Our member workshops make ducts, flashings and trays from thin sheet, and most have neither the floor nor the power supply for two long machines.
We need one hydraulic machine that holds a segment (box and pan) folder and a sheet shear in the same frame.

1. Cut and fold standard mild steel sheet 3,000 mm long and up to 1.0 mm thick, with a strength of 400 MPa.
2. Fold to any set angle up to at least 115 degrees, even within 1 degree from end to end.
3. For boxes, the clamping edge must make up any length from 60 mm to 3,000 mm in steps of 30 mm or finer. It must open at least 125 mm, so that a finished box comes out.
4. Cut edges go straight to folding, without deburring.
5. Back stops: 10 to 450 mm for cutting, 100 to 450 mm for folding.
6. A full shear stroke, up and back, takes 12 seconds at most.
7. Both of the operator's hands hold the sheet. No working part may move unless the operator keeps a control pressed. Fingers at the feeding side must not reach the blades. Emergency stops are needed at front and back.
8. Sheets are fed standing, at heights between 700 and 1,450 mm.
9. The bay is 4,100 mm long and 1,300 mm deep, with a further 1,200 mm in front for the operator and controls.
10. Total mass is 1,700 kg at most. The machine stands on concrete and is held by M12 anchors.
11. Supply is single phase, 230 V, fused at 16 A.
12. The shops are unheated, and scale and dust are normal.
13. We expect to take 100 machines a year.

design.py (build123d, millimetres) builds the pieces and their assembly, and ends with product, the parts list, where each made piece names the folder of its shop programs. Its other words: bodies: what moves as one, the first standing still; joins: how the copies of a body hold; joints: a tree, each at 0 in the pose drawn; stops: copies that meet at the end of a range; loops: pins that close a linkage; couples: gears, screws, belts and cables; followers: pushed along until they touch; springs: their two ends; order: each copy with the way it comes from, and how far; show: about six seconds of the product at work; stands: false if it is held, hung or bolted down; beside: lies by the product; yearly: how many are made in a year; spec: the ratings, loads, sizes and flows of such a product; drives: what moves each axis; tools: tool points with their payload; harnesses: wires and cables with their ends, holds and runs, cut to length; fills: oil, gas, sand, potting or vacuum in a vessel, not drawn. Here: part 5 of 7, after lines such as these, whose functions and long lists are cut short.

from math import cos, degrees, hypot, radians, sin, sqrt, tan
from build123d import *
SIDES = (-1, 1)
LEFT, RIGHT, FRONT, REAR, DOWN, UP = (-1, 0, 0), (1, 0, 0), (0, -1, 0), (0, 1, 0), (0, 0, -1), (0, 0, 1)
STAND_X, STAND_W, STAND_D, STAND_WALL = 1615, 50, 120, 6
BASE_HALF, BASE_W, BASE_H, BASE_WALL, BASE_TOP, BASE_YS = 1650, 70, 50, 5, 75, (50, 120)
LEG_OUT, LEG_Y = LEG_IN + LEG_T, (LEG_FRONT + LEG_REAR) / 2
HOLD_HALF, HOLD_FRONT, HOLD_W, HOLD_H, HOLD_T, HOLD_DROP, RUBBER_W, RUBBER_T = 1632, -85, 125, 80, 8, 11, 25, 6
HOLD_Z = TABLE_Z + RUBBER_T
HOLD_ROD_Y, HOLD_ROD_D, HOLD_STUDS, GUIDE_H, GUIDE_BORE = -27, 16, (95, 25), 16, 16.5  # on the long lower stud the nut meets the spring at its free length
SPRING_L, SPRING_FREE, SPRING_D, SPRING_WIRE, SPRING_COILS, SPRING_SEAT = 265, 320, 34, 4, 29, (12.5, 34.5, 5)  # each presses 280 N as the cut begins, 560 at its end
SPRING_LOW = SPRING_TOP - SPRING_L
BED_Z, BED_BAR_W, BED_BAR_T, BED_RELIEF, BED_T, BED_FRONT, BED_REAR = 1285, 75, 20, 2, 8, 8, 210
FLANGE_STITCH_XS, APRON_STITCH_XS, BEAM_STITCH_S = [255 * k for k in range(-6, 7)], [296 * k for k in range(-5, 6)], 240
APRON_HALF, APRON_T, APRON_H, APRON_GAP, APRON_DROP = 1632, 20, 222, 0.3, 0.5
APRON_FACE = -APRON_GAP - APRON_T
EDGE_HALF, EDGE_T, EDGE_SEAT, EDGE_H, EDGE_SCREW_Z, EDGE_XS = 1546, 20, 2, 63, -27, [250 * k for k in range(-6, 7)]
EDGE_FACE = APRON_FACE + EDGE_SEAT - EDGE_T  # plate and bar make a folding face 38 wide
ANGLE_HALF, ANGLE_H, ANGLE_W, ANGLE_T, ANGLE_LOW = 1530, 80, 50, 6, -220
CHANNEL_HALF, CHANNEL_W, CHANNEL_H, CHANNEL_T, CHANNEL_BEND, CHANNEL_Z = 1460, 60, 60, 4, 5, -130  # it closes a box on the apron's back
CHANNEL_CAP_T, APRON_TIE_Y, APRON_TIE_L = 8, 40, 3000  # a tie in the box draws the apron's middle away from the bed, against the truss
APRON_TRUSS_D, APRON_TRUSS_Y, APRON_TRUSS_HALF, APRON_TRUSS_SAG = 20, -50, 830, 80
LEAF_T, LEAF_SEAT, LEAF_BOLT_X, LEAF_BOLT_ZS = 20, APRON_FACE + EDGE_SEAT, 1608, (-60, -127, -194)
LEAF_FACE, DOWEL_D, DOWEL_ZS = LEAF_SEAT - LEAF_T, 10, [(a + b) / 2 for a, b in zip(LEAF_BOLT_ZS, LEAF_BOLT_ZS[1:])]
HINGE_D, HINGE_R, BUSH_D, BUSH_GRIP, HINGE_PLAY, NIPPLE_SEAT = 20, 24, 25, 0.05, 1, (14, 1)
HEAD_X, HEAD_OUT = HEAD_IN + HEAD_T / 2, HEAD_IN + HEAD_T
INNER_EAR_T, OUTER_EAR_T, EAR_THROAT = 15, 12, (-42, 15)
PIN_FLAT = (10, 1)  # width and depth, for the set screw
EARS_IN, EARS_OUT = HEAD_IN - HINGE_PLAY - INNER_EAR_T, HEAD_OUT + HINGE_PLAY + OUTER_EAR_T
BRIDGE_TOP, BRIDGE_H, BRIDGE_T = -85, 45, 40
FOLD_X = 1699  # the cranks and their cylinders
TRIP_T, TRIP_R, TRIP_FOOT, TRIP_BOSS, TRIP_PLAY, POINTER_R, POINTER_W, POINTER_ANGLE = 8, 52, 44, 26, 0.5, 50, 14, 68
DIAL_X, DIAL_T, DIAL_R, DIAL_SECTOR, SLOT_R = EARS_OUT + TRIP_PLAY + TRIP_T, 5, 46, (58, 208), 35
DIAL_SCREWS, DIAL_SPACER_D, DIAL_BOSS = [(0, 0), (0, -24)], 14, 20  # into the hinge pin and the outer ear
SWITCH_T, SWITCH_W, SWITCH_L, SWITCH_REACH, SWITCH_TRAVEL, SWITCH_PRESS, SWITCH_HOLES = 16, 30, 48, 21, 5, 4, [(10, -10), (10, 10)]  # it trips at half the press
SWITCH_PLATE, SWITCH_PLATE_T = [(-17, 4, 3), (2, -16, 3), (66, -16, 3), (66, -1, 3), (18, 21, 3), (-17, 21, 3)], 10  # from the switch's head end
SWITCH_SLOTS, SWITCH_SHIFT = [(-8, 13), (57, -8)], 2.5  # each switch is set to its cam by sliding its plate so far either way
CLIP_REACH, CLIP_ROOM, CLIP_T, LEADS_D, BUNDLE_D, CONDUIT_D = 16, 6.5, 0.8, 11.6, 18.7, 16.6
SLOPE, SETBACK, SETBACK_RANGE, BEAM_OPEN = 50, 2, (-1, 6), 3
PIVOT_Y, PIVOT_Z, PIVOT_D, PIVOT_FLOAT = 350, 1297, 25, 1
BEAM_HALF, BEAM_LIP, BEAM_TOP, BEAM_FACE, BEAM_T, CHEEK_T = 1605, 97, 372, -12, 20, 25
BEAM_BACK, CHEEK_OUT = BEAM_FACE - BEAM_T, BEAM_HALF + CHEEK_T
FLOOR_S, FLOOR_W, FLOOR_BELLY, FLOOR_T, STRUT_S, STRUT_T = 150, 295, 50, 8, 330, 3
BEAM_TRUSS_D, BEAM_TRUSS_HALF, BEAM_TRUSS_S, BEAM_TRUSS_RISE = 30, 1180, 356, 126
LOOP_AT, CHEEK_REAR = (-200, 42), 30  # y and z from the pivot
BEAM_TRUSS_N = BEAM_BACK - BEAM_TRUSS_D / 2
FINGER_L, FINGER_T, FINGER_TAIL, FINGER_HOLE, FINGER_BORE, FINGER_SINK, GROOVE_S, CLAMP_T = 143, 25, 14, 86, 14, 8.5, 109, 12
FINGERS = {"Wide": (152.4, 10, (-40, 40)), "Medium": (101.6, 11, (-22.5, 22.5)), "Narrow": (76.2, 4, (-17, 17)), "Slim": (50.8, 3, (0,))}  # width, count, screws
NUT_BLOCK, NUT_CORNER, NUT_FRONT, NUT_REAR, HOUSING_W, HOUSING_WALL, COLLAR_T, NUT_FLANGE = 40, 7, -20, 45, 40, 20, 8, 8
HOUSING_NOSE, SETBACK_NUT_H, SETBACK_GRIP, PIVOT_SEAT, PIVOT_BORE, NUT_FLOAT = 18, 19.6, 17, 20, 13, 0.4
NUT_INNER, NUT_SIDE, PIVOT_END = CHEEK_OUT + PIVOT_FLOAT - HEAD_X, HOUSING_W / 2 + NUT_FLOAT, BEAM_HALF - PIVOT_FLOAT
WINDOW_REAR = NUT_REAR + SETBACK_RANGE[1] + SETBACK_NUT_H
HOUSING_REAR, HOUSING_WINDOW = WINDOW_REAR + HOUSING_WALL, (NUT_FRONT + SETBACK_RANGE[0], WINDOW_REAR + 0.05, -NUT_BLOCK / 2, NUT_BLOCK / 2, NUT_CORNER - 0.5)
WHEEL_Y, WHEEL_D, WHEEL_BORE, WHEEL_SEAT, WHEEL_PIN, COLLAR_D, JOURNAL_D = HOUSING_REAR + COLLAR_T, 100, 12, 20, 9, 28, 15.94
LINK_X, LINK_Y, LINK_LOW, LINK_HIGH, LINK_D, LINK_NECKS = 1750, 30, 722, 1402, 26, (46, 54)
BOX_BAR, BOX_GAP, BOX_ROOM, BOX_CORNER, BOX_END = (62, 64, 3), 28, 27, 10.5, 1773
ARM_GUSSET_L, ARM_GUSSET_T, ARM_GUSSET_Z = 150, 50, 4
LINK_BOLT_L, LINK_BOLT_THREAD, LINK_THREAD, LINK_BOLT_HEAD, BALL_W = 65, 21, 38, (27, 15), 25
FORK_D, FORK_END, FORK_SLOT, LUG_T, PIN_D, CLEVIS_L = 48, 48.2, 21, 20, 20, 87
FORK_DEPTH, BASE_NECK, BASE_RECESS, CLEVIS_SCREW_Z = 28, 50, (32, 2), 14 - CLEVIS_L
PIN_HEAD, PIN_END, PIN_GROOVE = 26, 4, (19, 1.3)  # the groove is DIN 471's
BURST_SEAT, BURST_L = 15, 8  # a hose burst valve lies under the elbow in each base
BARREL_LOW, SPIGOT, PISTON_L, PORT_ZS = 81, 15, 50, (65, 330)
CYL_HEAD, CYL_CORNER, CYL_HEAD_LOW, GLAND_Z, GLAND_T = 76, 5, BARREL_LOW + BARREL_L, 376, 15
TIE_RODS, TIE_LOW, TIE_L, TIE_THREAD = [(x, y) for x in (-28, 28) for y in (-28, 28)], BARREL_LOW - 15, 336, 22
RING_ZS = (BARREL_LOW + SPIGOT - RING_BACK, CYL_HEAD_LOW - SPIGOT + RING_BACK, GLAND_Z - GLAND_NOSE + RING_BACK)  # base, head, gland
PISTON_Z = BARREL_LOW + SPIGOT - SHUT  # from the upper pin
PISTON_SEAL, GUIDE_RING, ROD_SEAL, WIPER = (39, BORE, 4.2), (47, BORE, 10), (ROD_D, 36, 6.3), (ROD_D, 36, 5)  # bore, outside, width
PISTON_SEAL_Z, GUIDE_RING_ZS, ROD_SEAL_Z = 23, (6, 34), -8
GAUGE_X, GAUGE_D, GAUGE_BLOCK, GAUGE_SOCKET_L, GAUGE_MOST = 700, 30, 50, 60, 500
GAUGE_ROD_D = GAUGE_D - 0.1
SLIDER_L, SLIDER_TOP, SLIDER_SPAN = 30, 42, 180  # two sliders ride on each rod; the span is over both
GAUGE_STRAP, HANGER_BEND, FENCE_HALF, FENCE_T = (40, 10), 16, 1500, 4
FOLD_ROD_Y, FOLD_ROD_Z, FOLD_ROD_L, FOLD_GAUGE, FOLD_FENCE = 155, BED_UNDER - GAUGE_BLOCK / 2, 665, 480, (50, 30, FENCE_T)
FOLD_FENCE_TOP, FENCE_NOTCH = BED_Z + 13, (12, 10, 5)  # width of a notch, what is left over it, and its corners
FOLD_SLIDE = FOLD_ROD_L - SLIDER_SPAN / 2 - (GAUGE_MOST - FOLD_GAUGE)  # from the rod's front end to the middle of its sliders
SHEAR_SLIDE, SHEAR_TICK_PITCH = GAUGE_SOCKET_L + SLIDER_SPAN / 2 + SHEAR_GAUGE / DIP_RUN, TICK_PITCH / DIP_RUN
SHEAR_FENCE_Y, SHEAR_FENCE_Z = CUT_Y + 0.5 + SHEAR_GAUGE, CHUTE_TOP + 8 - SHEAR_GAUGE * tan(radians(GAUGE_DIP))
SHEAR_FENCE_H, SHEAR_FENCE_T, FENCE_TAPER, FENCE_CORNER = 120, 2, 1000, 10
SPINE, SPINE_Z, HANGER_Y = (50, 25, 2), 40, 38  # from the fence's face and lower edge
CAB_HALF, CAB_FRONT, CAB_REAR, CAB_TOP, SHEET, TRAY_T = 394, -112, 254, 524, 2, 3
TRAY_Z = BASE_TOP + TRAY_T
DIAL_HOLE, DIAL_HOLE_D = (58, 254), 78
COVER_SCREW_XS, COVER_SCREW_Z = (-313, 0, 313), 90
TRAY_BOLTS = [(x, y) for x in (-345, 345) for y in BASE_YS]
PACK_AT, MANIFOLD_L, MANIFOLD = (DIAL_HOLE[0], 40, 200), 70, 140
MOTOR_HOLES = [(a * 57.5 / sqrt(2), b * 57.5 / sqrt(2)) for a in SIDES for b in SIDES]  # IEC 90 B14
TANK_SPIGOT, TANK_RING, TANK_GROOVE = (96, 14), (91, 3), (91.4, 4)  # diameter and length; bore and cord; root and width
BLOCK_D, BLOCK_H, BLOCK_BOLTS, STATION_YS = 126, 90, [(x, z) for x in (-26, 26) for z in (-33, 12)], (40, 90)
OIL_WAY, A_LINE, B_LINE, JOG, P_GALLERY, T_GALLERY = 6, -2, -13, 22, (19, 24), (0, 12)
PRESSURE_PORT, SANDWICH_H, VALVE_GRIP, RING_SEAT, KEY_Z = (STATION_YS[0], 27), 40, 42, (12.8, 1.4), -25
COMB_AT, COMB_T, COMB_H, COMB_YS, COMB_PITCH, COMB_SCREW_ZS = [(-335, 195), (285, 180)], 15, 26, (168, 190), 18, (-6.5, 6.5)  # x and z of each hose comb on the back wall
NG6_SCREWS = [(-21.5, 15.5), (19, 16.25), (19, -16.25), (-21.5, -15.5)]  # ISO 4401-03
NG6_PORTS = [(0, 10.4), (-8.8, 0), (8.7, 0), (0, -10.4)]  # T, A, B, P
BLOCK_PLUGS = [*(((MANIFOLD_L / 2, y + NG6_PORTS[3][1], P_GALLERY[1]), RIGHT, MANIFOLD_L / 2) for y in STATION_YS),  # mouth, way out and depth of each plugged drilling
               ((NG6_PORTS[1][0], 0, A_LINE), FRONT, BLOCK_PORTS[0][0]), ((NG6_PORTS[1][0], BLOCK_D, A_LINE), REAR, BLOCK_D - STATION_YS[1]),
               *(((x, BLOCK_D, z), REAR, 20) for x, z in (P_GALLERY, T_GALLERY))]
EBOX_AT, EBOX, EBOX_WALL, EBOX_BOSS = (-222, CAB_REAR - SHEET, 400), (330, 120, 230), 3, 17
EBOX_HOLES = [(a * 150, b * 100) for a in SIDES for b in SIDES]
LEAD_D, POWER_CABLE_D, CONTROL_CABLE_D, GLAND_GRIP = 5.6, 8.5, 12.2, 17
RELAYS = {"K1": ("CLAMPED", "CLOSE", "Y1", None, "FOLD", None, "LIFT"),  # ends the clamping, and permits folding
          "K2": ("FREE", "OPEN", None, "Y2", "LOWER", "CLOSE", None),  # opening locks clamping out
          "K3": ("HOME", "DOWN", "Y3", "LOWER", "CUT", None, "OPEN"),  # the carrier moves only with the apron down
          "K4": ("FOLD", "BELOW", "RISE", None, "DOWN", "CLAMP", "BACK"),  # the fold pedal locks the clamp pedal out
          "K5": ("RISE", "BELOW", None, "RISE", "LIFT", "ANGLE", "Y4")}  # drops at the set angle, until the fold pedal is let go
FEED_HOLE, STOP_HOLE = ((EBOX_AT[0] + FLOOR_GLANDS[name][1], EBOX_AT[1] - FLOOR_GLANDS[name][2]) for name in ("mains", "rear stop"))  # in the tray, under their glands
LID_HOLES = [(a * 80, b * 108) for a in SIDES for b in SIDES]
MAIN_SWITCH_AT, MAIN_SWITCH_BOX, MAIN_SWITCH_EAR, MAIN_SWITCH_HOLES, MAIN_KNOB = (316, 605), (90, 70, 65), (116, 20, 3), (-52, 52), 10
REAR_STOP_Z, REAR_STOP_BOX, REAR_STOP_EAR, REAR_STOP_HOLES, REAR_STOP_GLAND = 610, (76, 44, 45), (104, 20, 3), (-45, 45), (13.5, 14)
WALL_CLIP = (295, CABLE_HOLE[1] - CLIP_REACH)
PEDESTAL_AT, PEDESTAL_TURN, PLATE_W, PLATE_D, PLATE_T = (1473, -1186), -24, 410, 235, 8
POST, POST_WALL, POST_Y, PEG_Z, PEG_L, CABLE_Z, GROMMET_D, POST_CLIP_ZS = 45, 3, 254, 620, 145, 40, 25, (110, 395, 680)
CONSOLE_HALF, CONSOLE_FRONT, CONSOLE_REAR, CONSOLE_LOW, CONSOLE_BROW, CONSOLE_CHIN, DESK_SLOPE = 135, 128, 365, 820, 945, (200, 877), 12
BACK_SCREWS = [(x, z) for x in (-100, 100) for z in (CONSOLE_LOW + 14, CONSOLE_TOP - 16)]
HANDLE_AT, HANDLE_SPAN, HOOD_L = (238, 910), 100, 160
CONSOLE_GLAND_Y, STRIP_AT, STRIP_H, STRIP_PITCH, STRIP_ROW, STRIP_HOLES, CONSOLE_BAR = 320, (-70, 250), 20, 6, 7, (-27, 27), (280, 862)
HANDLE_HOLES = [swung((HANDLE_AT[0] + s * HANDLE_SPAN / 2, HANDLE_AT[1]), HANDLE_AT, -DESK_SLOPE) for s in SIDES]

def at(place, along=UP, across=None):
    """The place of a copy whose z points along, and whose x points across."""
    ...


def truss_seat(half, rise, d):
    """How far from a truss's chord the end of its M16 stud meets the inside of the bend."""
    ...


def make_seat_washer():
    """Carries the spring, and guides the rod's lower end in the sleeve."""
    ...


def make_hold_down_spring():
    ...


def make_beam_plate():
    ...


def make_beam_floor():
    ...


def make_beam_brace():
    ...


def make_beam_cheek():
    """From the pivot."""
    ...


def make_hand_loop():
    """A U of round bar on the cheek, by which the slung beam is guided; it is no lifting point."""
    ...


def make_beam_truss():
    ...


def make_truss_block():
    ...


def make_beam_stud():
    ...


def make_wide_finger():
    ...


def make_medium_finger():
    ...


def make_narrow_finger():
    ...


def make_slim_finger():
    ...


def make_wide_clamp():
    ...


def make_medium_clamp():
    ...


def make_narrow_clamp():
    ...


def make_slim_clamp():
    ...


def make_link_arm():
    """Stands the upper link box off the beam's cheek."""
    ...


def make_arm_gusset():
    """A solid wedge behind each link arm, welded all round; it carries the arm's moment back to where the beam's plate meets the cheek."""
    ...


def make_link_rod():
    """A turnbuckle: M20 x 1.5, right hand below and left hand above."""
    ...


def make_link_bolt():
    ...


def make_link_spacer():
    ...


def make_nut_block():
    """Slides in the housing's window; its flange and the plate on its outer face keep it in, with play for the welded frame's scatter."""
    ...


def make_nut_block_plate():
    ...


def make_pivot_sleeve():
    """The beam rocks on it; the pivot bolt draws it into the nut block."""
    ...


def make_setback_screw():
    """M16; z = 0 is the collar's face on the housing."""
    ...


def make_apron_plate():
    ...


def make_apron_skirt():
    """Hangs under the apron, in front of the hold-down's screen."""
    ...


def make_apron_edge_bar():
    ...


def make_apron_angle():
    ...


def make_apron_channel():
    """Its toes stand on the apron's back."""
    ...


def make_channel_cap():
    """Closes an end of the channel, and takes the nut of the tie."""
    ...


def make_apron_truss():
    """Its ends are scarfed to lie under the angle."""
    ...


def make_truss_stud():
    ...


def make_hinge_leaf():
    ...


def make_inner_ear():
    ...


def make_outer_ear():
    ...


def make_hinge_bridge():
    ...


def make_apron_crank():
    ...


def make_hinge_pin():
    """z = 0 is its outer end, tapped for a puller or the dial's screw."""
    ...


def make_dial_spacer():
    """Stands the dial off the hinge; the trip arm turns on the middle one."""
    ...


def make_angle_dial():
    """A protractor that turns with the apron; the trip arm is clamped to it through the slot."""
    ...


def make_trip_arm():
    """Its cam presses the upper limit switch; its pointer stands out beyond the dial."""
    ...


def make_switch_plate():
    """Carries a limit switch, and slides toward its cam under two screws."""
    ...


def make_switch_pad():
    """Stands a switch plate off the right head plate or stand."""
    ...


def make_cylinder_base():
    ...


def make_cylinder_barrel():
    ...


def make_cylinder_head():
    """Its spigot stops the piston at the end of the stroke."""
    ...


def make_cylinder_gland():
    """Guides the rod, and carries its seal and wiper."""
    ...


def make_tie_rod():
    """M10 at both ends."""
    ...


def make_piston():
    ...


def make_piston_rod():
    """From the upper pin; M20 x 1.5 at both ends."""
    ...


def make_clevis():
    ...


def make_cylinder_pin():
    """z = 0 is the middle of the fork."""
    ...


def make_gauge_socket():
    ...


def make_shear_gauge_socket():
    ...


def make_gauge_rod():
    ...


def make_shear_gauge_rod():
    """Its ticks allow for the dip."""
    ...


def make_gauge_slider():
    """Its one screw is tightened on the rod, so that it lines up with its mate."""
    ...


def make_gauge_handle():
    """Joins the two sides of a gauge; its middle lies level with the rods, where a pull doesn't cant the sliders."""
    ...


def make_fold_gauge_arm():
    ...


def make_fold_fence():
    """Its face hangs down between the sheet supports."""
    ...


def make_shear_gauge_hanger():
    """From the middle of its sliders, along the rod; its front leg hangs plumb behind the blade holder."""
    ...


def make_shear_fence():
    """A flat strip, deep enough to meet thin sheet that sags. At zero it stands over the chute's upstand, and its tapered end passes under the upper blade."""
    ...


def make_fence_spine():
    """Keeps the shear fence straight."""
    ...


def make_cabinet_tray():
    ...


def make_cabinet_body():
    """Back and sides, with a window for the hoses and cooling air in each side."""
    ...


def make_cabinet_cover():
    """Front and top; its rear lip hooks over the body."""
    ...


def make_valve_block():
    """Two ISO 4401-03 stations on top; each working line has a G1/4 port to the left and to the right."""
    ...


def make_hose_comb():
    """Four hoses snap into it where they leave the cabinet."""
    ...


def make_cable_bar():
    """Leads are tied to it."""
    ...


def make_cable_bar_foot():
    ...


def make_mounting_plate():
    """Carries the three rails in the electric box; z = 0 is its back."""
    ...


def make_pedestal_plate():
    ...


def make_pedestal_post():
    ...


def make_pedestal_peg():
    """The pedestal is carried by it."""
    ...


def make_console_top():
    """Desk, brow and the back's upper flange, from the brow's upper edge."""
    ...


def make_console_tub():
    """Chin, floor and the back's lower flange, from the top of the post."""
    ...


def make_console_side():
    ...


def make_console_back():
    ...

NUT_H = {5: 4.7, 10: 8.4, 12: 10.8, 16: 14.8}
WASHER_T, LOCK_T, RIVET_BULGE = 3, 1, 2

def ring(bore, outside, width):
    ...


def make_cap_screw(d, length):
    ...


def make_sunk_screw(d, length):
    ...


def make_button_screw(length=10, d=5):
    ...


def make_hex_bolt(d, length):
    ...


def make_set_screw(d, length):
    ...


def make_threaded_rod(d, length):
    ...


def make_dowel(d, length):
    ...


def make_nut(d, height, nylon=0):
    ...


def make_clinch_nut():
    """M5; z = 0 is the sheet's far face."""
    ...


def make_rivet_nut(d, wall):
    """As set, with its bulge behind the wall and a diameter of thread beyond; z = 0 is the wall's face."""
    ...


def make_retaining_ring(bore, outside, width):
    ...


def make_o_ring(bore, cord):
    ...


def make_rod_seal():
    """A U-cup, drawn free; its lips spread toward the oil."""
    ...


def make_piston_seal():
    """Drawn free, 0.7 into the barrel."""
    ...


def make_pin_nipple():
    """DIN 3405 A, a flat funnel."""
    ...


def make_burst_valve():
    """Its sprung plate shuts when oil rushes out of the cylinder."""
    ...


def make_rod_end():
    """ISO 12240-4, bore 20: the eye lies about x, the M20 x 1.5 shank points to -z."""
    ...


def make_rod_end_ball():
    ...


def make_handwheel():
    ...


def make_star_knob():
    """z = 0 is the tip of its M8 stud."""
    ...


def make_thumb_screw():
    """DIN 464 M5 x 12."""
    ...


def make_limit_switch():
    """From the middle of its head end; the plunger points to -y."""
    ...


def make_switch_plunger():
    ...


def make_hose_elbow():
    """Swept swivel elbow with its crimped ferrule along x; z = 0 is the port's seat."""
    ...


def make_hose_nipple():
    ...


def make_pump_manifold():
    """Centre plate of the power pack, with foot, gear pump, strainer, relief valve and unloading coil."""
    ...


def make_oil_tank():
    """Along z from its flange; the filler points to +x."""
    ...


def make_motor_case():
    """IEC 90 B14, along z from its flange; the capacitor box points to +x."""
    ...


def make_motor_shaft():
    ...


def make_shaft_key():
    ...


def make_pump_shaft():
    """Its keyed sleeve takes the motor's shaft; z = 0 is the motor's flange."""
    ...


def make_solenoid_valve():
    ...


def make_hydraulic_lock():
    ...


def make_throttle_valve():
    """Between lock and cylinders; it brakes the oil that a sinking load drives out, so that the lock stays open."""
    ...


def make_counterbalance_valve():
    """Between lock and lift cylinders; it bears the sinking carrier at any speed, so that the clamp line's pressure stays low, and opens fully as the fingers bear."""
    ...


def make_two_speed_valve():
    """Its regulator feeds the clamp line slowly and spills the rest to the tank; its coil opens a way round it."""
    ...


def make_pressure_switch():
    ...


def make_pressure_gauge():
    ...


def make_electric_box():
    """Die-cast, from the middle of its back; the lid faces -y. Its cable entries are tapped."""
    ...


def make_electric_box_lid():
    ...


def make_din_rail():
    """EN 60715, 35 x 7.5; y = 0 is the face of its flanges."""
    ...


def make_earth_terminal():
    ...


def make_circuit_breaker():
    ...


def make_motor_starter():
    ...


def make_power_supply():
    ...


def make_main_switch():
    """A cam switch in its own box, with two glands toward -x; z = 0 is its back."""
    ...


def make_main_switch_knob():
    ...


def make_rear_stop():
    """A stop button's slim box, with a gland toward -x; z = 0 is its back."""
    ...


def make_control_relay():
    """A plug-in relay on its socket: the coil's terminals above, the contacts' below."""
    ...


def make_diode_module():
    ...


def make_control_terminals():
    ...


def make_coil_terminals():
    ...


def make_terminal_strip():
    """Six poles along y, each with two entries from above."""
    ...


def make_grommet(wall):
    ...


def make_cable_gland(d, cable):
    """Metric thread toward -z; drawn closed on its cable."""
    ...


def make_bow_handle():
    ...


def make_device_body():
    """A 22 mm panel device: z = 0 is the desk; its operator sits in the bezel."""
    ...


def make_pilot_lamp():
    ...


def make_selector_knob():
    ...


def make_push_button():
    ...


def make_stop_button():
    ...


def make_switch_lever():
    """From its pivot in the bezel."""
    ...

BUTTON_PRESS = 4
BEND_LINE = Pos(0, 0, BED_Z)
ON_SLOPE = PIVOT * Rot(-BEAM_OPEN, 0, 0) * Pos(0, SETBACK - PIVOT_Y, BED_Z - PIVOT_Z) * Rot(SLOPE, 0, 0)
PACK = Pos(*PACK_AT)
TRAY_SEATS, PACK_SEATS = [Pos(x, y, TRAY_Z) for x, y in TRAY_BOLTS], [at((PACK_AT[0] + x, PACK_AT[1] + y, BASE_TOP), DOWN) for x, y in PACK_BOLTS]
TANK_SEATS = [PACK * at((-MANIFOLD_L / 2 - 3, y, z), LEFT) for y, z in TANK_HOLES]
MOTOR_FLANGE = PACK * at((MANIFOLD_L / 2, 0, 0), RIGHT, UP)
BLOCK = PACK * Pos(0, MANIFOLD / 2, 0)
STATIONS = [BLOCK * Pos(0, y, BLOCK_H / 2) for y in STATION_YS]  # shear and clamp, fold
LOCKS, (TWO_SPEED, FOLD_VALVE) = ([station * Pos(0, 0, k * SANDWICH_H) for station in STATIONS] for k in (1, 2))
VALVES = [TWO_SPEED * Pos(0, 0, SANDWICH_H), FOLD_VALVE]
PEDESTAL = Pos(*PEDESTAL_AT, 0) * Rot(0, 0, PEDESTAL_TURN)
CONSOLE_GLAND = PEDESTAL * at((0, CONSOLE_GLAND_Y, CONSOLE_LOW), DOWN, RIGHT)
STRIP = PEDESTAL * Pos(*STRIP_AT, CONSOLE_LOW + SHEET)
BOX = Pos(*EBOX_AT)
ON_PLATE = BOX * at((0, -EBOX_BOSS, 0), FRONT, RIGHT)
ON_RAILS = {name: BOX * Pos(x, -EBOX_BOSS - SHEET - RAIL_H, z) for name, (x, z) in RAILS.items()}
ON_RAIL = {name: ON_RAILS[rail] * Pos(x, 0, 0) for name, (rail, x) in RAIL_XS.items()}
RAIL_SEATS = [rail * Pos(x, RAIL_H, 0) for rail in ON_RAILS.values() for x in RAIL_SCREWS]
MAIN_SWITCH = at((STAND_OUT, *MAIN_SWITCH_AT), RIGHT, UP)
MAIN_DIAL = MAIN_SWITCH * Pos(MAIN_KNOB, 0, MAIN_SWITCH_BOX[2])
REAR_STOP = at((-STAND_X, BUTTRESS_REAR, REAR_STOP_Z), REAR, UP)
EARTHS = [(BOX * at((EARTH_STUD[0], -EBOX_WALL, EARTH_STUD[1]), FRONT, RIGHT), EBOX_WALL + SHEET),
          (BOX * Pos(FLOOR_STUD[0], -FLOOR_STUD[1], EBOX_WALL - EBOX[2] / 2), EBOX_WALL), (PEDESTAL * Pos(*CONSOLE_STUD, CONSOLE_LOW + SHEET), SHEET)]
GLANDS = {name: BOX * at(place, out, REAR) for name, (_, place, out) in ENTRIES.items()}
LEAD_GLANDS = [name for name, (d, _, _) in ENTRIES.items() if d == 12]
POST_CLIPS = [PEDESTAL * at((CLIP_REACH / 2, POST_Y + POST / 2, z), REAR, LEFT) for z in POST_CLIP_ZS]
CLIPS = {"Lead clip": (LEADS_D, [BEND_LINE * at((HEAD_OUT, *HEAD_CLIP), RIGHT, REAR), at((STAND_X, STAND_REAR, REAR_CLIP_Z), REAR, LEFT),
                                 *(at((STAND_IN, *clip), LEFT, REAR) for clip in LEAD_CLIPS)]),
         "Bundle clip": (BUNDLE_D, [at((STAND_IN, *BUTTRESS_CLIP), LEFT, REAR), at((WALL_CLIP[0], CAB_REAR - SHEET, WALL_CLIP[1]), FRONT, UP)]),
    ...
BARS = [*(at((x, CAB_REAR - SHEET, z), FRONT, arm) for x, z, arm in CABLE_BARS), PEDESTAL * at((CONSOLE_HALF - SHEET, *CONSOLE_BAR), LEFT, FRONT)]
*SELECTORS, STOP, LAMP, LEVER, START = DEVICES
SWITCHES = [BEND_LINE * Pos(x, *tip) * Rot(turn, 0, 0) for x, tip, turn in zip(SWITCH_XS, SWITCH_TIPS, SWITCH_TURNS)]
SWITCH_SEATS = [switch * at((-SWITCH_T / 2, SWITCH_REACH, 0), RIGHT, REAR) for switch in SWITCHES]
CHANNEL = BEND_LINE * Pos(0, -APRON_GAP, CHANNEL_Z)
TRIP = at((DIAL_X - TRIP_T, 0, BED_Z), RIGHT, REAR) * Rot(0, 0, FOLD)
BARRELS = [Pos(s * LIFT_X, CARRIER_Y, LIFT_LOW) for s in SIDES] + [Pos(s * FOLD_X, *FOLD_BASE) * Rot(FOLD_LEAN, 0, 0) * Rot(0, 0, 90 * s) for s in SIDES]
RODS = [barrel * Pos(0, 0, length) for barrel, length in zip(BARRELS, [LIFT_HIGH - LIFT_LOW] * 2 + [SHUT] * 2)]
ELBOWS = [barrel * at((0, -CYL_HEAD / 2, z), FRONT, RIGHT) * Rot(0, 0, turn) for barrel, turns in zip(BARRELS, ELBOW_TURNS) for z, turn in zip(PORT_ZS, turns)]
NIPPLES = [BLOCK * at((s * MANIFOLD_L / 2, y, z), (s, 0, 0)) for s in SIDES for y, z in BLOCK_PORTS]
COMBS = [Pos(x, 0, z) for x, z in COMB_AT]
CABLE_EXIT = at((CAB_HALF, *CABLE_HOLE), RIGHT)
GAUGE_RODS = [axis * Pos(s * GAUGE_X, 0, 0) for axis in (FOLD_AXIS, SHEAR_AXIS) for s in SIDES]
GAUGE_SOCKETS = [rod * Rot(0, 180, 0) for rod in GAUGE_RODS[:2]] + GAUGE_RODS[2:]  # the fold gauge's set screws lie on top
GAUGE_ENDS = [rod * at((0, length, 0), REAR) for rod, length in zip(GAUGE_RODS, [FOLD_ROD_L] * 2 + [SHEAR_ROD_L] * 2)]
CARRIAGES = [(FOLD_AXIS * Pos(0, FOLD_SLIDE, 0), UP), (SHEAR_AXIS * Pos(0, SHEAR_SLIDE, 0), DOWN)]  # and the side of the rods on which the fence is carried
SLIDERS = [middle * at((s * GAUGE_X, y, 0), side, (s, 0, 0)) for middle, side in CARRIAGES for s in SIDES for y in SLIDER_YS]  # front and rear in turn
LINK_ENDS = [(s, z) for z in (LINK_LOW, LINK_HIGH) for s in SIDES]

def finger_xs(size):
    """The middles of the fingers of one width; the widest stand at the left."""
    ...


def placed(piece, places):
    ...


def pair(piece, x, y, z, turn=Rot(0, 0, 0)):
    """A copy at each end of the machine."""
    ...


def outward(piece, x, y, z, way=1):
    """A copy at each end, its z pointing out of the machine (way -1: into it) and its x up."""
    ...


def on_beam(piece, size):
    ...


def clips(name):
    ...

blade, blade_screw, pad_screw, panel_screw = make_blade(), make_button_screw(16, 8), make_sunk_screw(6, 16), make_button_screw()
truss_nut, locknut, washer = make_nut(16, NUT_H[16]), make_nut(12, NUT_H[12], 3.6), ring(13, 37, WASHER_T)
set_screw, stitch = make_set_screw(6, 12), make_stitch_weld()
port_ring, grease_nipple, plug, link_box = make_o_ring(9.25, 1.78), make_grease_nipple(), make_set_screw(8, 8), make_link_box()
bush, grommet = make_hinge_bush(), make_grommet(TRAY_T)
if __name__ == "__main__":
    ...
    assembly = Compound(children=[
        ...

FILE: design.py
        *pair(make_hold_down_spring(), STAND_X, HOLD_ROD_Y, SPRING_LOW),  # Hold-down spring
        *pair(make_seat_washer(), STAND_X, HOLD_ROD_Y, SPRING_LOW - SPRING_SEAT[2]),  # Seat washer
        *pair(locknut, STAND_X, HOLD_ROD_Y, HOLD_Z + HOLD_T),  # Locknut
        *pair(locknut, STAND_X, HOLD_ROD_Y, SPRING_LOW - SPRING_SEAT[2], Rot(180, 0, 0)),  # Locknut
        # clamping beam
        ON_SLOPE * make_beam_plate(),  # Beam plate-1
        ON_SLOPE * Pos(0, FLOOR_S, BEAM_BACK) * Rot(-SLOPE, 0, 0) * make_beam_floor(),  # Beam floor-1
        ON_SLOPE * Pos(0, STRUT_S, BEAM_BACK) * make_beam_brace(),  # Beam brace-1
        *pair(make_beam_cheek(), BEAM_HALF + CHEEK_T / 2, PIVOT_Y, PIVOT_Z),  # Beam cheek
        *placed(stitch, [ON_SLOPE * at((s * BEAM_HALF, BEAM_STITCH_S, BEAM_FACE), (0, -s, 0), UP) for s in SIDES]),  # Stitch weld
        *outward(make_hand_loop(), CHEEK_OUT, PIVOT_Y + LOOP_AT[0], PIVOT_Z + LOOP_AT[1]),  # Hand loop
        *pair(make_link_arm(), (CHEEK_OUT + LEG_OUT) / 2, LINK_Y, LINK_HIGH),  # Link arm
        *placed(make_arm_gusset(), [at((s * CHEEK_OUT, LINK_Y + BOX_BAR[0] / 2, LINK_HIGH + ARM_GUSSET_Z), (s, 0, 0), (0, 0, -s)) for s in SIDES]),  # Arm gusset
        *placed(link_box, [at((s * LINK_X, LINK_Y, LINK_HIGH), UP, (s, 0, 0)) for s in SIDES]),  # Link box
        *pair(grease_nipple, BEAM_HALF + CHEEK_T / 2, PIVOT_Y + CHEEK_REAR, PIVOT_Z, Rot(-90, 0, 0)),  # Grease nipple
        ON_SLOPE * Pos(0, BEAM_TRUSS_S, BEAM_TRUSS_N) * make_beam_truss(),  # Beam truss-1
        ON_SLOPE * Pos(0, BEAM_TOP, BEAM_TRUSS_N) * make_truss_block(),  # Truss block-1
        ON_SLOPE * at((0, BEAM_TRUSS_S + truss_seat(BEAM_TRUSS_HALF, BEAM_TRUSS_RISE, BEAM_TRUSS_D), BEAM_TRUSS_N), FRONT) * make_beam_stud(),  # Beam stud-1
        ON_SLOPE * at((0, BEAM_TOP, BEAM_TRUSS_N), REAR, RIGHT) * truss_nut,  # Truss nut-3
        *on_beam(make_wide_finger(), "Wide"),  # Wide finger
        *on_beam(make_medium_finger(), "Medium"),  # Medium finger
        *on_beam(make_narrow_finger(), "Narrow"),  # Narrow finger
        *on_beam(make_slim_finger(), "Slim"),  # Slim finger
        *on_beam(make_wide_clamp(), "Wide"),  # Wide clamp
        *on_beam(make_medium_clamp(), "Medium"),  # Medium clamp
        *on_beam(make_narrow_clamp(), "Narrow"),  # Narrow clamp
        *on_beam(make_slim_clamp(), "Slim"),  # Slim clamp
        *placed(make_cap_screw(8, 35), [ON_SLOPE * Pos(x + k, FINGER_HOLE, -FINGER_SINK) for size in FINGERS for x in finger_xs(size) for k in FINGERS[size][2]]),  # Finger screw
        # setback adjusters
        *placed(make_nut_block(), [at((s * HEAD_X, PIVOT_Y, PIVOT_Z), (0, 0, s), (s, 0, 0)) for s in SIDES]),  # Nut block
        *pair(make_nut_block_plate(), HEAD_X + NUT_SIDE + NUT_FLANGE / 2, PIVOT_Y, PIVOT_Z),  # Nut block plate
        *outward(make_pivot_sleeve(), PIVOT_END, PIVOT_Y, PIVOT_Z),  # Pivot sleeve
        *outward(make_cap_screw(12, 110), HEAD_X + NUT_SIDE + NUT_FLANGE, PIVOT_Y, PIVOT_Z),  # Pivot bolt
        *outward(washer, PIVOT_END, PIVOT_Y, PIVOT_Z, -1),  # Large washer
        *outward(locknut, PIVOT_END - WASHER_T, PIVOT_Y, PIVOT_Z, -1),  # Locknut
        *pair(make_setback_screw(), HEAD_X, PIVOT_Y + HOUSING_REAR, PIVOT_Z, Rot(-90, 0, 0)),  # Setback screw
        *pair(make_nut(16, NUT_H[16], SETBACK_NUT_H - NUT_H[16]), HEAD_X, PIVOT_Y + WINDOW_REAR, PIVOT_Z, Rot(90, 0, 0)),  # Setback locknut
        *pair(make_handwheel(), HEAD_X, PIVOT_Y + WHEEL_Y, PIVOT_Z, Rot(-90, 0, 0)),  # Handwheel
        *outward(ring(2.4, 4, 24), HEAD_X - 12, PIVOT_Y + WHEEL_Y + WHEEL_PIN, PIVOT_Z),  # Spring pin
        # links
        *pair(make_link_rod(), LINK_X, LINK_Y, LINK_LOW + LINK_NECKS[0]),  # Link rod
        *pair(make_rod_end(), LINK_X, LINK_Y, LINK_LOW, Rot(180, 0, 0)),  # Lower rod end
        *pair(make_rod_end(), LINK_X, LINK_Y, LINK_HIGH),  # Upper rod end
        *outward(make_rod_end_ball(), LINK_X, LINK_Y, LINK_LOW),  # Lower rod end ball
        *outward(make_rod_end_ball(), LINK_X, LINK_Y, LINK_HIGH),  # Upper rod end ball
        *pair(make_nut(20, 10), LINK_X, LINK_Y, LINK_LOW + LINK_NECKS[0], Rot(180, 0, 0)),  # Lower link nut
        *pair(make_nut(20, 10), LINK_X, LINK_Y, LINK_HIGH - LINK_NECKS[1]),  # Upper link nut
        *placed(make_link_bolt(), [at((s * BOX_END, LINK_Y, z), (s, 0, 0), UP) for s, z in LINK_ENDS]),  # Link bolt
        *placed(make_link_spacer(), [at((s * LINK_X + k * BALL_W / 2, LINK_Y, z), (k, 0, 0)) for s, z in LINK_ENDS for k in SIDES]),  # Link spacer
        # apron
        BEND_LINE * make_apron_plate(),  # Apron plate-1
        BEND_LINE * Pos(0, -APRON_GAP, -APRON_H) * make_apron_skirt(),  # Apron skirt-1
        BEND_LINE * Pos(0, EDGE_FACE, 0) * make_apron_edge_bar(),  # Apron edge bar-1
        *placed(make_cap_screw(8, 35), [BEND_LINE * at((x, EDGE_FACE, EDGE_SCREW_Z), FRONT) for x in EDGE_XS]),  # Edge bar screw
        BEND_LINE * Pos(0, APRON_FACE, ANGLE_LOW) * Rot(0, 0, 180) * make_apron_angle(),  # Apron angle-1
        *placed(stitch, [BEND_LINE * at((x, APRON_FACE, ANGLE_LOW + ANGLE_H), RIGHT, UP) for x in APRON_STITCH_XS]),  # Stitch weld
        BEND_LINE * Pos(0, APRON_TRUSS_Y, ANGLE_LOW) * Rot(-90, 0, 0) * make_apron_truss(),  # Apron truss-1
        BEND_LINE * Pos(0, APRON_TRUSS_Y, ANGLE_LOW - truss_seat(APRON_TRUSS_HALF, APRON_TRUSS_SAG, APRON_TRUSS_D)) * make_truss_stud(),  # Truss stud-1
        *placed(truss_nut, [BEND_LINE * Pos(0, APRON_TRUSS_Y, ANGLE_LOW + z) for z in (-NUT_H[16], ANGLE_T)]),  # Truss nut
        CHANNEL * make_apron_channel(),  # Apron channel-1
        *placed(make_channel_cap(), [CHANNEL * Pos(s * (CHANNEL_HALF + CHANNEL_CAP_T / 2), 0, 0) for s in SIDES]),  # Channel cap
        CHANNEL * at((APRON_TIE_L / 2, APRON_TIE_Y, 0), RIGHT) * make_threaded_rod(12, APRON_TIE_L),  # Apron tie-1
        *placed(locknut, [CHANNEL * at((s * (CHANNEL_HALF + CHANNEL_CAP_T), APRON_TIE_Y, 0), (s, 0, 0)) for s in SIDES]),  # Locknut
        *placed(make_hinge_leaf(), [at((s * LEAF_BOLT_X, LEAF_SEAT - LEAF_T / 2, BED_Z), UP, (s, 0, 0)) for s in SIDES]),  # Hinge leaf
        *placed(make_hex_bolt(12, 35), [BEND_LINE * at((s * LEAF_BOLT_X, LEAF_FACE, z), FRONT, RIGHT) for s in SIDES for z in LEAF_BOLT_ZS]),  # Leaf bolt
        *placed(make_dowel(DOWEL_D, 40), [BEND_LINE * at((s * LEAF_BOLT_X, LEAF_FACE - 2, z), REAR) for s in SIDES for z in DOWEL_ZS]),  # Leaf dowel
        *pair(make_inner_ear(), EARS_IN + INNER_EAR_T / 2, 0, BED_Z),  # Inner ear
        *pair(make_outer_ear(), EARS_OUT - OUTER_EAR_T / 2, 0, BED_Z),  # Outer ear
        *outward(make_hinge_bridge(), EARS_IN + INNER_EAR_T, LEAF_FACE + BRIDGE_T / 2, BED_Z + BRIDGE_TOP - BRIDGE_H / 2),  # Hinge bridge
        *pair(make_apron_crank(), FOLD_X, 0, BED_Z),  # Apron crank
        *placed(bush, [rod * Rot(90, 0, 0) for rod in RODS[2:]]),  # Hinge bush
        *outward(make_hinge_pin(), EARS_OUT, 0, BED_Z),  # Hinge pin
        *placed(set_screw, [rod * at((0, 22, CLEVIS_SCREW_Z), REAR) for rod in RODS]),  # Set screw
        *pair(set_screw, EARS_IN + INNER_EAR_T / 2, 0, BED_Z + HINGE_D / 2 - PIN_FLAT[1] + 12),  # Set screw
        # angle setter
        *placed(make_dial_spacer(), [BEND_LINE * at((EARS_OUT, y, z), RIGHT) for y, z in DIAL_SCREWS]),  # Dial spacer
        at((DIAL_X, 0, BED_Z), RIGHT, REAR) * make_angle_dial(),  # Angle dial-1
        *placed(make_sunk_screw(6, 25), [BEND_LINE * at((DIAL_X + DIAL_T, y, z), RIGHT) for y, z in DIAL_SCREWS]),  # Dial screw
        TRIP * make_trip_arm(),  # Trip arm-1
        TRIP * Rot(0, 0, POINTER_ANGLE) * Pos(SLOT_R, 0, TRIP_T + DIAL_T) * make_thumb_screw(),  # Thumb screw-1
        *placed(make_switch_pad(), [seat * Pos(0, 0, -2 * SWITCH_PLATE_T) for seat in SWITCH_SEATS[1:]]),  # Switch pad
        *placed(make_switch_plate(), [seat * Pos(0, 0, -SWITCH_PLATE_T) for seat in SWITCH_SEATS]),  # Switch plate
        *placed(make_button_screw(16), [seat * Pos(x, y, 0) for seat in SWITCH_SEATS for x, y in SWITCH_SLOTS]),  # Switch plate screw
        *placed(make_limit_switch(), [switch * Pos(0, SWITCH_REACH, 0) for switch in SWITCHES]),  # Limit switch
        *placed(make_switch_plunger(), [switch * Pos(0, -out, 0) for switch, out in zip(SWITCHES, (SWITCH_PRESS, 0, SWITCH_PRESS))]),  # Switch plunger
        *placed(make_cap_screw(4, 25), [switch * at((SWITCH_T / 2, SWITCH_REACH + y, z), RIGHT) for switch in SWITCHES for y, z in SWITCH_HOLES]),  # Switch screw
        # cylinders
        *placed(make_cylinder_base(), BARRELS),  # Cylinder base
        *placed(make_cylinder_barrel(), [barrel * Pos(0, 0, BARREL_LOW) for barrel in BARRELS]),  # Cylinder barrel
        *placed(make_cylinder_head(), [barrel * Pos(0, 0, CYL_HEAD_LOW) for barrel in BARRELS]),  # Cylinder head
        *placed(make_cylinder_gland(), [barrel * Pos(0, 0, GLAND_Z) for barrel in BARRELS]),  # Cylinder gland
        *placed(make_tie_rod(), [barrel * Pos(x, y, TIE_LOW) for barrel in BARRELS for x, y in TIE_RODS]),  # Tie rod
        *placed(make_nut(10, NUT_H[10]), [barrel * Pos(x, y, GLAND_Z + GLAND_T) for barrel in BARRELS for x, y in TIE_RODS]),  # Tie rod nut
        *placed(make_o_ring(45, 3), [barrel * Pos(0, 0, z) for barrel in BARRELS for z in RING_ZS]),  # Cylinder O-ring
        *placed(make_rod_seal(), [barrel * Pos(0, 0, GLAND_Z + ROD_SEAL_Z) for barrel in BARRELS]),  # Rod seal
        *placed(ring(*WIPER), [barrel * Pos(0, 0, GLAND_Z + GLAND_T - WIPER[2]) for barrel in BARRELS]),  # Rod wiper
        *placed(make_piston_rod(), RODS),  # Piston rod
        *placed(make_piston(), [rod * Pos(0, 0, PISTON_Z) for rod in RODS]),  # Piston
        *placed(make_piston_seal(), [rod * Pos(0, 0, PISTON_Z + PISTON_SEAL_Z) for rod in RODS]),  # Piston seal
        *placed(ring(*GUIDE_RING), [rod * Pos(0, 0, PISTON_Z + z) for rod in RODS for z in GUIDE_RING_ZS]),  # Guide ring
        *placed(make_clevis(), RODS),  # Clevis
        *placed(make_cylinder_pin(), [end * Rot(90, 0, 0) for end in BARRELS + RODS]),  # Cylinder pin
        *placed(make_pin_nipple(), [end * at((0, -FORK_D / 2 - PIN_END, 0), FRONT) for end in BARRELS + RODS]),  # Pin nipple
        *placed(make_retaining_ring(PIN_GROOVE[0], 25, 1.2), [end * at((0, FORK_D / 2, 0), REAR, UP) for end in BARRELS + RODS]),  # Retaining ring
        *placed(make_burst_valve(), [port * Pos(0, 0, -BURST_SEAT) for port in ELBOWS[::2]]),  # Burst valve
        *placed(make_hose_elbow(), ELBOWS),  # Hose elbow
        # back gauges
        *placed(make_gauge_socket(), GAUGE_SOCKETS[:2]),  # Gauge socket
        *placed(make_shear_gauge_socket(), GAUGE_SOCKETS[2:]),  # Shear gauge socket
        *placed(make_gauge_rod(), [rod * Rot(-90, 0, 0) for rod in GAUGE_RODS[:2]]),  # Gauge rod
        *placed(make_shear_gauge_rod(), [rod * Rot(-90, 0, 0) for rod in GAUGE_RODS[2:]]),  # Shear gauge rod
        *placed(make_set_screw(8, 10), [seat * at((0, GAUGE_SOCKET_L / 2, -GAUGE_ROD_D / 2 - 10), DOWN) for seat in GAUGE_SOCKETS]),  # Socket set screw
        *placed(washer, GAUGE_ENDS),  # Large washer
        *placed(make_hex_bolt(12, 20), [end * Pos(0, 0, WASHER_T) for end in GAUGE_ENDS]),  # Gauge stop bolt
        *placed(make_gauge_slider(), SLIDERS),  # Gauge slider
        *placed(make_star_knob(), [slider * at((GAUGE_ROD_D / 2, 0, 0), RIGHT) for slider in SLIDERS[1::2]]),  # Star knob
        *placed(make_fold_gauge_arm(), [rod * Pos(0, FOLD_SLIDE, SLIDER_TOP) for rod in GAUGE_RODS[:2]]),  # Fold gauge arm
        *placed(make_shear_gauge_hanger(), [rod * Pos(0, SHEAR_SLIDE, 0) for rod in GAUGE_RODS[2:]]),  # Shear gauge hanger
        *placed(make_cap_screw(8, 20), [slider * Pos(0, 0, SLIDER_TOP + GAUGE_STRAP[1]) for slider in SLIDERS]),  # Slider screw
        *placed(make_gauge_handle(), [middle * at((0, 0, 0), side, RIGHT) for middle, side in CARRIAGES]),  # Gauge handle
        at((0, FOLD_GAUGE, FOLD_FENCE_TOP), DOWN, LEFT) * make_fold_fence(),  # Fold fence-1
        Pos(0, SHEAR_FENCE_Y, SHEAR_FENCE_Z) * make_shear_fence(),  # Shear fence-1
        Pos(0, SHEAR_FENCE_Y + SHEAR_FENCE_T + SPINE[0] / 2, SHEAR_FENCE_Z + SPINE_Z + SPINE[1] / 2) * make_fence_spine(),  # Fence spine-1
        # power unit
        Pos(0, 0, BASE_TOP) * make_cabinet_tray(),  # Cabinet tray-1
        Pos(0, 0, BASE_TOP) * make_cabinet_body(),  # Cabinet body-1
        Pos(0, CAB_FRONT, BASE_TOP) * make_cabinet_cover(),  # Cabinet cover-1
        *placed(panel_screw, [at((x, CAB_FRONT, COVER_SCREW_Z), FRONT) for x in COVER_SCREW_XS]),  # Cover screw
        *placed(make_clinch_nut(), [at((x, CAB_FRONT + SHEET + TRAY_T, COVER_SCREW_Z), REAR) for x in COVER_SCREW_XS]),  # Cover nut
        *placed(ring(8.4, 13, LOCK_T), TRAY_SEATS + PACK_SEATS),  # Tray lock washer
        *placed(make_rivet_nut(8, BASE_WALL), [Pos(x, y, BASE_TOP) for x, y in TRAY_BOLTS]),  # Base rivet nut
        *placed(make_hex_bolt(8, 20), [seat * Pos(0, 0, LOCK_T) for seat in TRAY_SEATS]),  # Tray bolt
        *placed(make_hex_bolt(8, 16), [seat * Pos(0, 0, LOCK_T) for seat in PACK_SEATS]),  # Pack bolt
        PACK * make_pump_manifold(),  # Pump manifold-1
        MOTOR_FLANGE * make_motor_case(),  # Motor case-1
        MOTOR_FLANGE * make_motor_shaft(),  # Motor shaft-1
        MOTOR_FLANGE * make_shaft_key(),  # Shaft key-1
        MOTOR_FLANGE * make_pump_shaft(),  # Pump shaft-1
        *placed(make_cap_screw(8, 70), [PACK * at((12 - MANIFOLD_L / 2, y, z), LEFT) for y, z in MOTOR_HOLES]),  # Motor screw
        PACK * at((-(MANIFOLD_L + TANK_SPIGOT[1]) / 2, 0, 0), LEFT) * make_o_ring(*TANK_RING),  # Tank O-ring-1
        PACK * at((-MANIFOLD_L / 2, 0, 0), LEFT, UP) * make_oil_tank(),  # Oil tank-1
        *placed(ring(6.4, 10, LOCK_T), TANK_SEATS),  # Tank lock washer
        *placed(make_hex_bolt(6, 16), [seat * Pos(0, 0, LOCK_T) for seat in TANK_SEATS]),  # Tank bolt
        PACK * at((0, -MANIFOLD / 2, DIAL_HOLE[1] - PACK_AT[2]), FRONT, RIGHT) * make_pressure_gauge(),  # Pressure gauge-1
        BLOCK * make_valve_block(),  # Valve block-1
        *placed(make_cap_screw(8, 140), [BLOCK * at((x, BLOCK_D, z), REAR) for x, z in BLOCK_BOLTS]),  # Block screw
        *placed(plug, [BLOCK * at(place, out) * Pos(0, 0, -0.5) for place, out, _ in BLOCK_PLUGS]),  # Gallery plug

        *placed(port_ring, [BLOCK * at((x, RING_SEAT[1] / 2, z), REAR) for x, z in (P_GALLERY, T_GALLERY)]),  # Port O-ring
        *placed(port_ring, [face * Pos(x, y, RING_SEAT[1] / 2) for face in (*STATIONS, *LOCKS, TWO_SPEED, *VALVES) for x, y in NG6_PORTS]),  # Port O-ring
        STATIONS[0] * make_counterbalance_valve(),  # Counterbalance valve-1
        STATIONS[1] * make_throttle_valve(),  # Throttle valve-1
        *placed(make_hydraulic_lock(), LOCKS),  # Hydraulic lock
        TWO_SPEED * make_two_speed_valve(),  # Two-speed valve-1
        *placed(make_solenoid_valve(), VALVES),  # Solenoid valve
        *placed(make_cap_screw(5, 170), [VALVES[0] * Pos(x, y, VALVE_GRIP) for x, y in NG6_SCREWS]),  # Long stack screw
        *placed(make_cap_screw(5, 130), [VALVES[1] * Pos(x, y, VALVE_GRIP) for x, y in NG6_SCREWS]),  # Stack screw
        BLOCK * at((-MANIFOLD_L / 2, *PRESSURE_PORT), LEFT) * make_pressure_switch(),  # Pressure switch-1
        *placed(make_hose_nipple(), NIPPLES),  # Hose nipple
        *placed(make_hose_comb(), COMBS),  # Hose comb
        *placed(make_button_screw(16), [comb * at((0, CAB_REAR, z), REAR) for comb in COMBS for z in COMB_SCREW_ZS]),  # Comb screw
        # electrics
        CABLE_EXIT * make_grommet(SHEET),  # Cabinet grommet-1
        *placed(grommet, [Pos(*hole, TRAY_Z) for hole in (FEED_HOLE, STOP_HOLE)]),  # Grommet
        BOX * make_electric_box(),  # Electric box-1
        BOX * make_electric_box_lid(),  # Electric box lid-1
        *placed(panel_screw, [BOX * at((u, SHEET, v), REAR) for u, v in EBOX_HOLES]),  # Box screw
        *placed(panel_screw, [BOX * at((u, -EBOX[1], v), FRONT) for u, v in LID_HOLES]),  # Lid screw
        ON_PLATE * make_mounting_plate(),  # Mounting plate-1
        *placed(panel_screw, [ON_PLATE * Pos(u, v, SHEET) for u, v in EBOX_HOLES] + [seat * at((0, -1, 0), FRONT) for seat in RAIL_SEATS]),  # Plate screw
        *placed(make_clinch_nut(), [seat * at((0, SHEET, 0), REAR) for seat in RAIL_SEATS]),  # Rail nut
        *placed(make_din_rail(), ON_RAILS.values()),  # DIN rail
        ON_RAIL["earth"] * make_earth_terminal(),  # Earth terminal-1
        ON_RAIL["breaker"] * make_circuit_breaker(),  # Circuit breaker-1
        ON_RAIL["starter"] * make_motor_starter(),  # Motor starter-1
        ON_RAIL["supply"] * make_power_supply(),  # Power supply-1
        *placed(make_control_relay(), [ON_RAIL[name] for name in RELAYS]),  # Control relay
        ON_RAIL["diodes"] * make_diode_module(),  # Diode module-1
        ON_RAIL["control"] * make_control_terminals(),  # Control terminals-1
        ON_RAIL["coils"] * make_coil_terminals(),  # Coil terminals-1
        MAIN_SWITCH * make_main_switch(),  # Main switch-1
        MAIN_DIAL * make_main_switch_knob(),  # Main switch knob-1
        *placed(panel_screw, [MAIN_SWITCH * Pos(x, 0, MAIN_SWITCH_EAR[2]) for x in MAIN_SWITCH_HOLES]),  # Main switch screw
        REAR_STOP * make_rear_stop(),  # Rear stop-1
        REAR_STOP * Pos(0, 0, REAR_STOP_BOX[2] + BUTTON_PRESS) * make_stop_button(),  # Rear stop button-1
        *placed(panel_screw, [REAR_STOP * Pos(x, 0, REAR_STOP_EAR[2]) for x in REAR_STOP_HOLES]),  # Rear stop screw
        *placed(make_button_screw(20), [earth * at((0, 0, -wall), DOWN) for earth, wall in EARTHS]),  # Earth stud
        *placed(make_nut(5, NUT_H[5]), [earth * Pos(0, 0, z) for earth, _ in EARTHS for z in (0, NUT_H[5] + 1)]),  # Earth nut
        *placed(make_cable_gland(12, LEAD_D), [GLANDS[name] for name in LEAD_GLANDS]),  # Lead gland
        *placed(make_cable_gland(16, POWER_CABLE_D), [GLANDS["mains"], GLANDS["motor"]]),  # Power gland
        *placed(make_cable_gland(20, CONTROL_CABLE_D), [GLANDS["pedestal"], CONSOLE_GLAND]),  # Cable gland
        *clips("Lead clip"),  # Lead clip
        *clips("Bundle clip"),  # Bundle clip
        *clips("Cable clip"),  # Cable clip
        *clips("Conduit clip"),  # Conduit clip
        *clips("Small clip"),  # Small clip
        *clips("Hose clip"),  # Hose clip
        *placed(panel_screw, [clip * Pos(0, 0, 2 * CLIP_T) for _, places in CLIPS.values() for clip in places if clip not in POST_CLIPS]),  # Clip screw
        at((WALL_CLIP[0], CAB_REAR, WALL_CLIP[1]), REAR) * make_clinch_nut(),  # Clip nut-1
        *placed(make_cable_bar(), BARS),  # Cable bar
        *placed(make_cable_bar_foot(), BARS),  # Cable bar foot
        # pedestal
        PEDESTAL * make_pedestal_plate(),  # Pedestal plate-1
        PEDESTAL * Pos(0, POST_Y, PLATE_T) * make_pedestal_post(),  # Pedestal post-1
        PEDESTAL * at((0, POST_Y - POST / 2, PEG_Z), FRONT) * make_pedestal_peg(),  # Pedestal peg-1
        PEDESTAL * at((0, POST_Y - POST / 2, CABLE_Z), FRONT) * grommet,  # Grommet-3
        *placed(make_rivet_nut(5, POST_WALL), POST_CLIPS),  # Post rivet nut
        *placed(make_button_screw(16), [clip * Pos(0, 0, 2 * CLIP_T) for clip in POST_CLIPS]),  # Post screw
        CONSOLE_GLAND * at((0, 0, -SHEET), DOWN) * make_nut(20, 5),  # Gland nut-1
        STRIP * make_terminal_strip(),  # Terminal strip-1
        *placed(panel_screw, [STRIP * Pos(0, y, 6) for y in STRIP_HOLES]),  # Strip screw
        *placed(make_clinch_nut(), [STRIP * at((0, y, -SHEET), DOWN) for y in STRIP_HOLES]),  # Strip nut
        PEDESTAL * Pos(0, POST_Y, CONSOLE_LOW) * make_console_tub(),  # Console tub-1
        PEDESTAL * Pos(0, CONSOLE_FRONT, CONSOLE_BROW) * make_console_top(),  # Console top-1
        *placed(make_console_side(), [PEDESTAL * Pos(s * (CONSOLE_HALF - SHEET / 2), POST_Y, CONSOLE_LOW) for s in SIDES]),  # Console side
        PEDESTAL * Pos(0, CONSOLE_REAR, CONSOLE_LOW) * make_console_back(),  # Console back-1
        *placed(panel_screw, [PEDESTAL * at((x, CONSOLE_REAR + SHEET, z), REAR) for x, z in BACK_SCREWS]),  # Console screw
        *placed(make_clinch_nut(), [PEDESTAL * at((x, CONSOLE_REAR - SHEET, z), FRONT) for x, z in BACK_SCREWS]),  # Console nut
        *placed(make_bow_handle(), [PEDESTAL * Pos(s * CONSOLE_HALF, *HANDLE_AT) * Rot(DESK_SLOPE, 0, 0) * at((0, 0, 0), (s, 0, 0), REAR) for s in SIDES]),  # Bow handle
        *placed(panel_screw, [PEDESTAL * at((s * (CONSOLE_HALF - SHEET), y, z), (-s, 0, 0)) for s in SIDES for y, z in HANDLE_HOLES]),  # Handle screw
        *placed(make_device_body(), SELECTORS),  # Selector
        *placed(make_selector_knob(), SELECTORS),  # Selector knob
        STOP * make_device_body(),  # Emergency stop-1
        STOP * Pos(0, 0, BUTTON_PRESS) * make_stop_button(),  # Emergency stop button-1
        START * make_device_body(),  # Pump switch-1
        START * Pos(0, 0, BUTTON_PRESS) * make_push_button(),  # Pump button-1
        LEVER * make_device_body(),  # Power switch-1
        LEVER * Pos(0, 0, BUTTON_PRESS) * make_switch_lever(),  # Power switch lever-1
        LAMP * make_pilot_lamp(),  # Pilot lamp-1
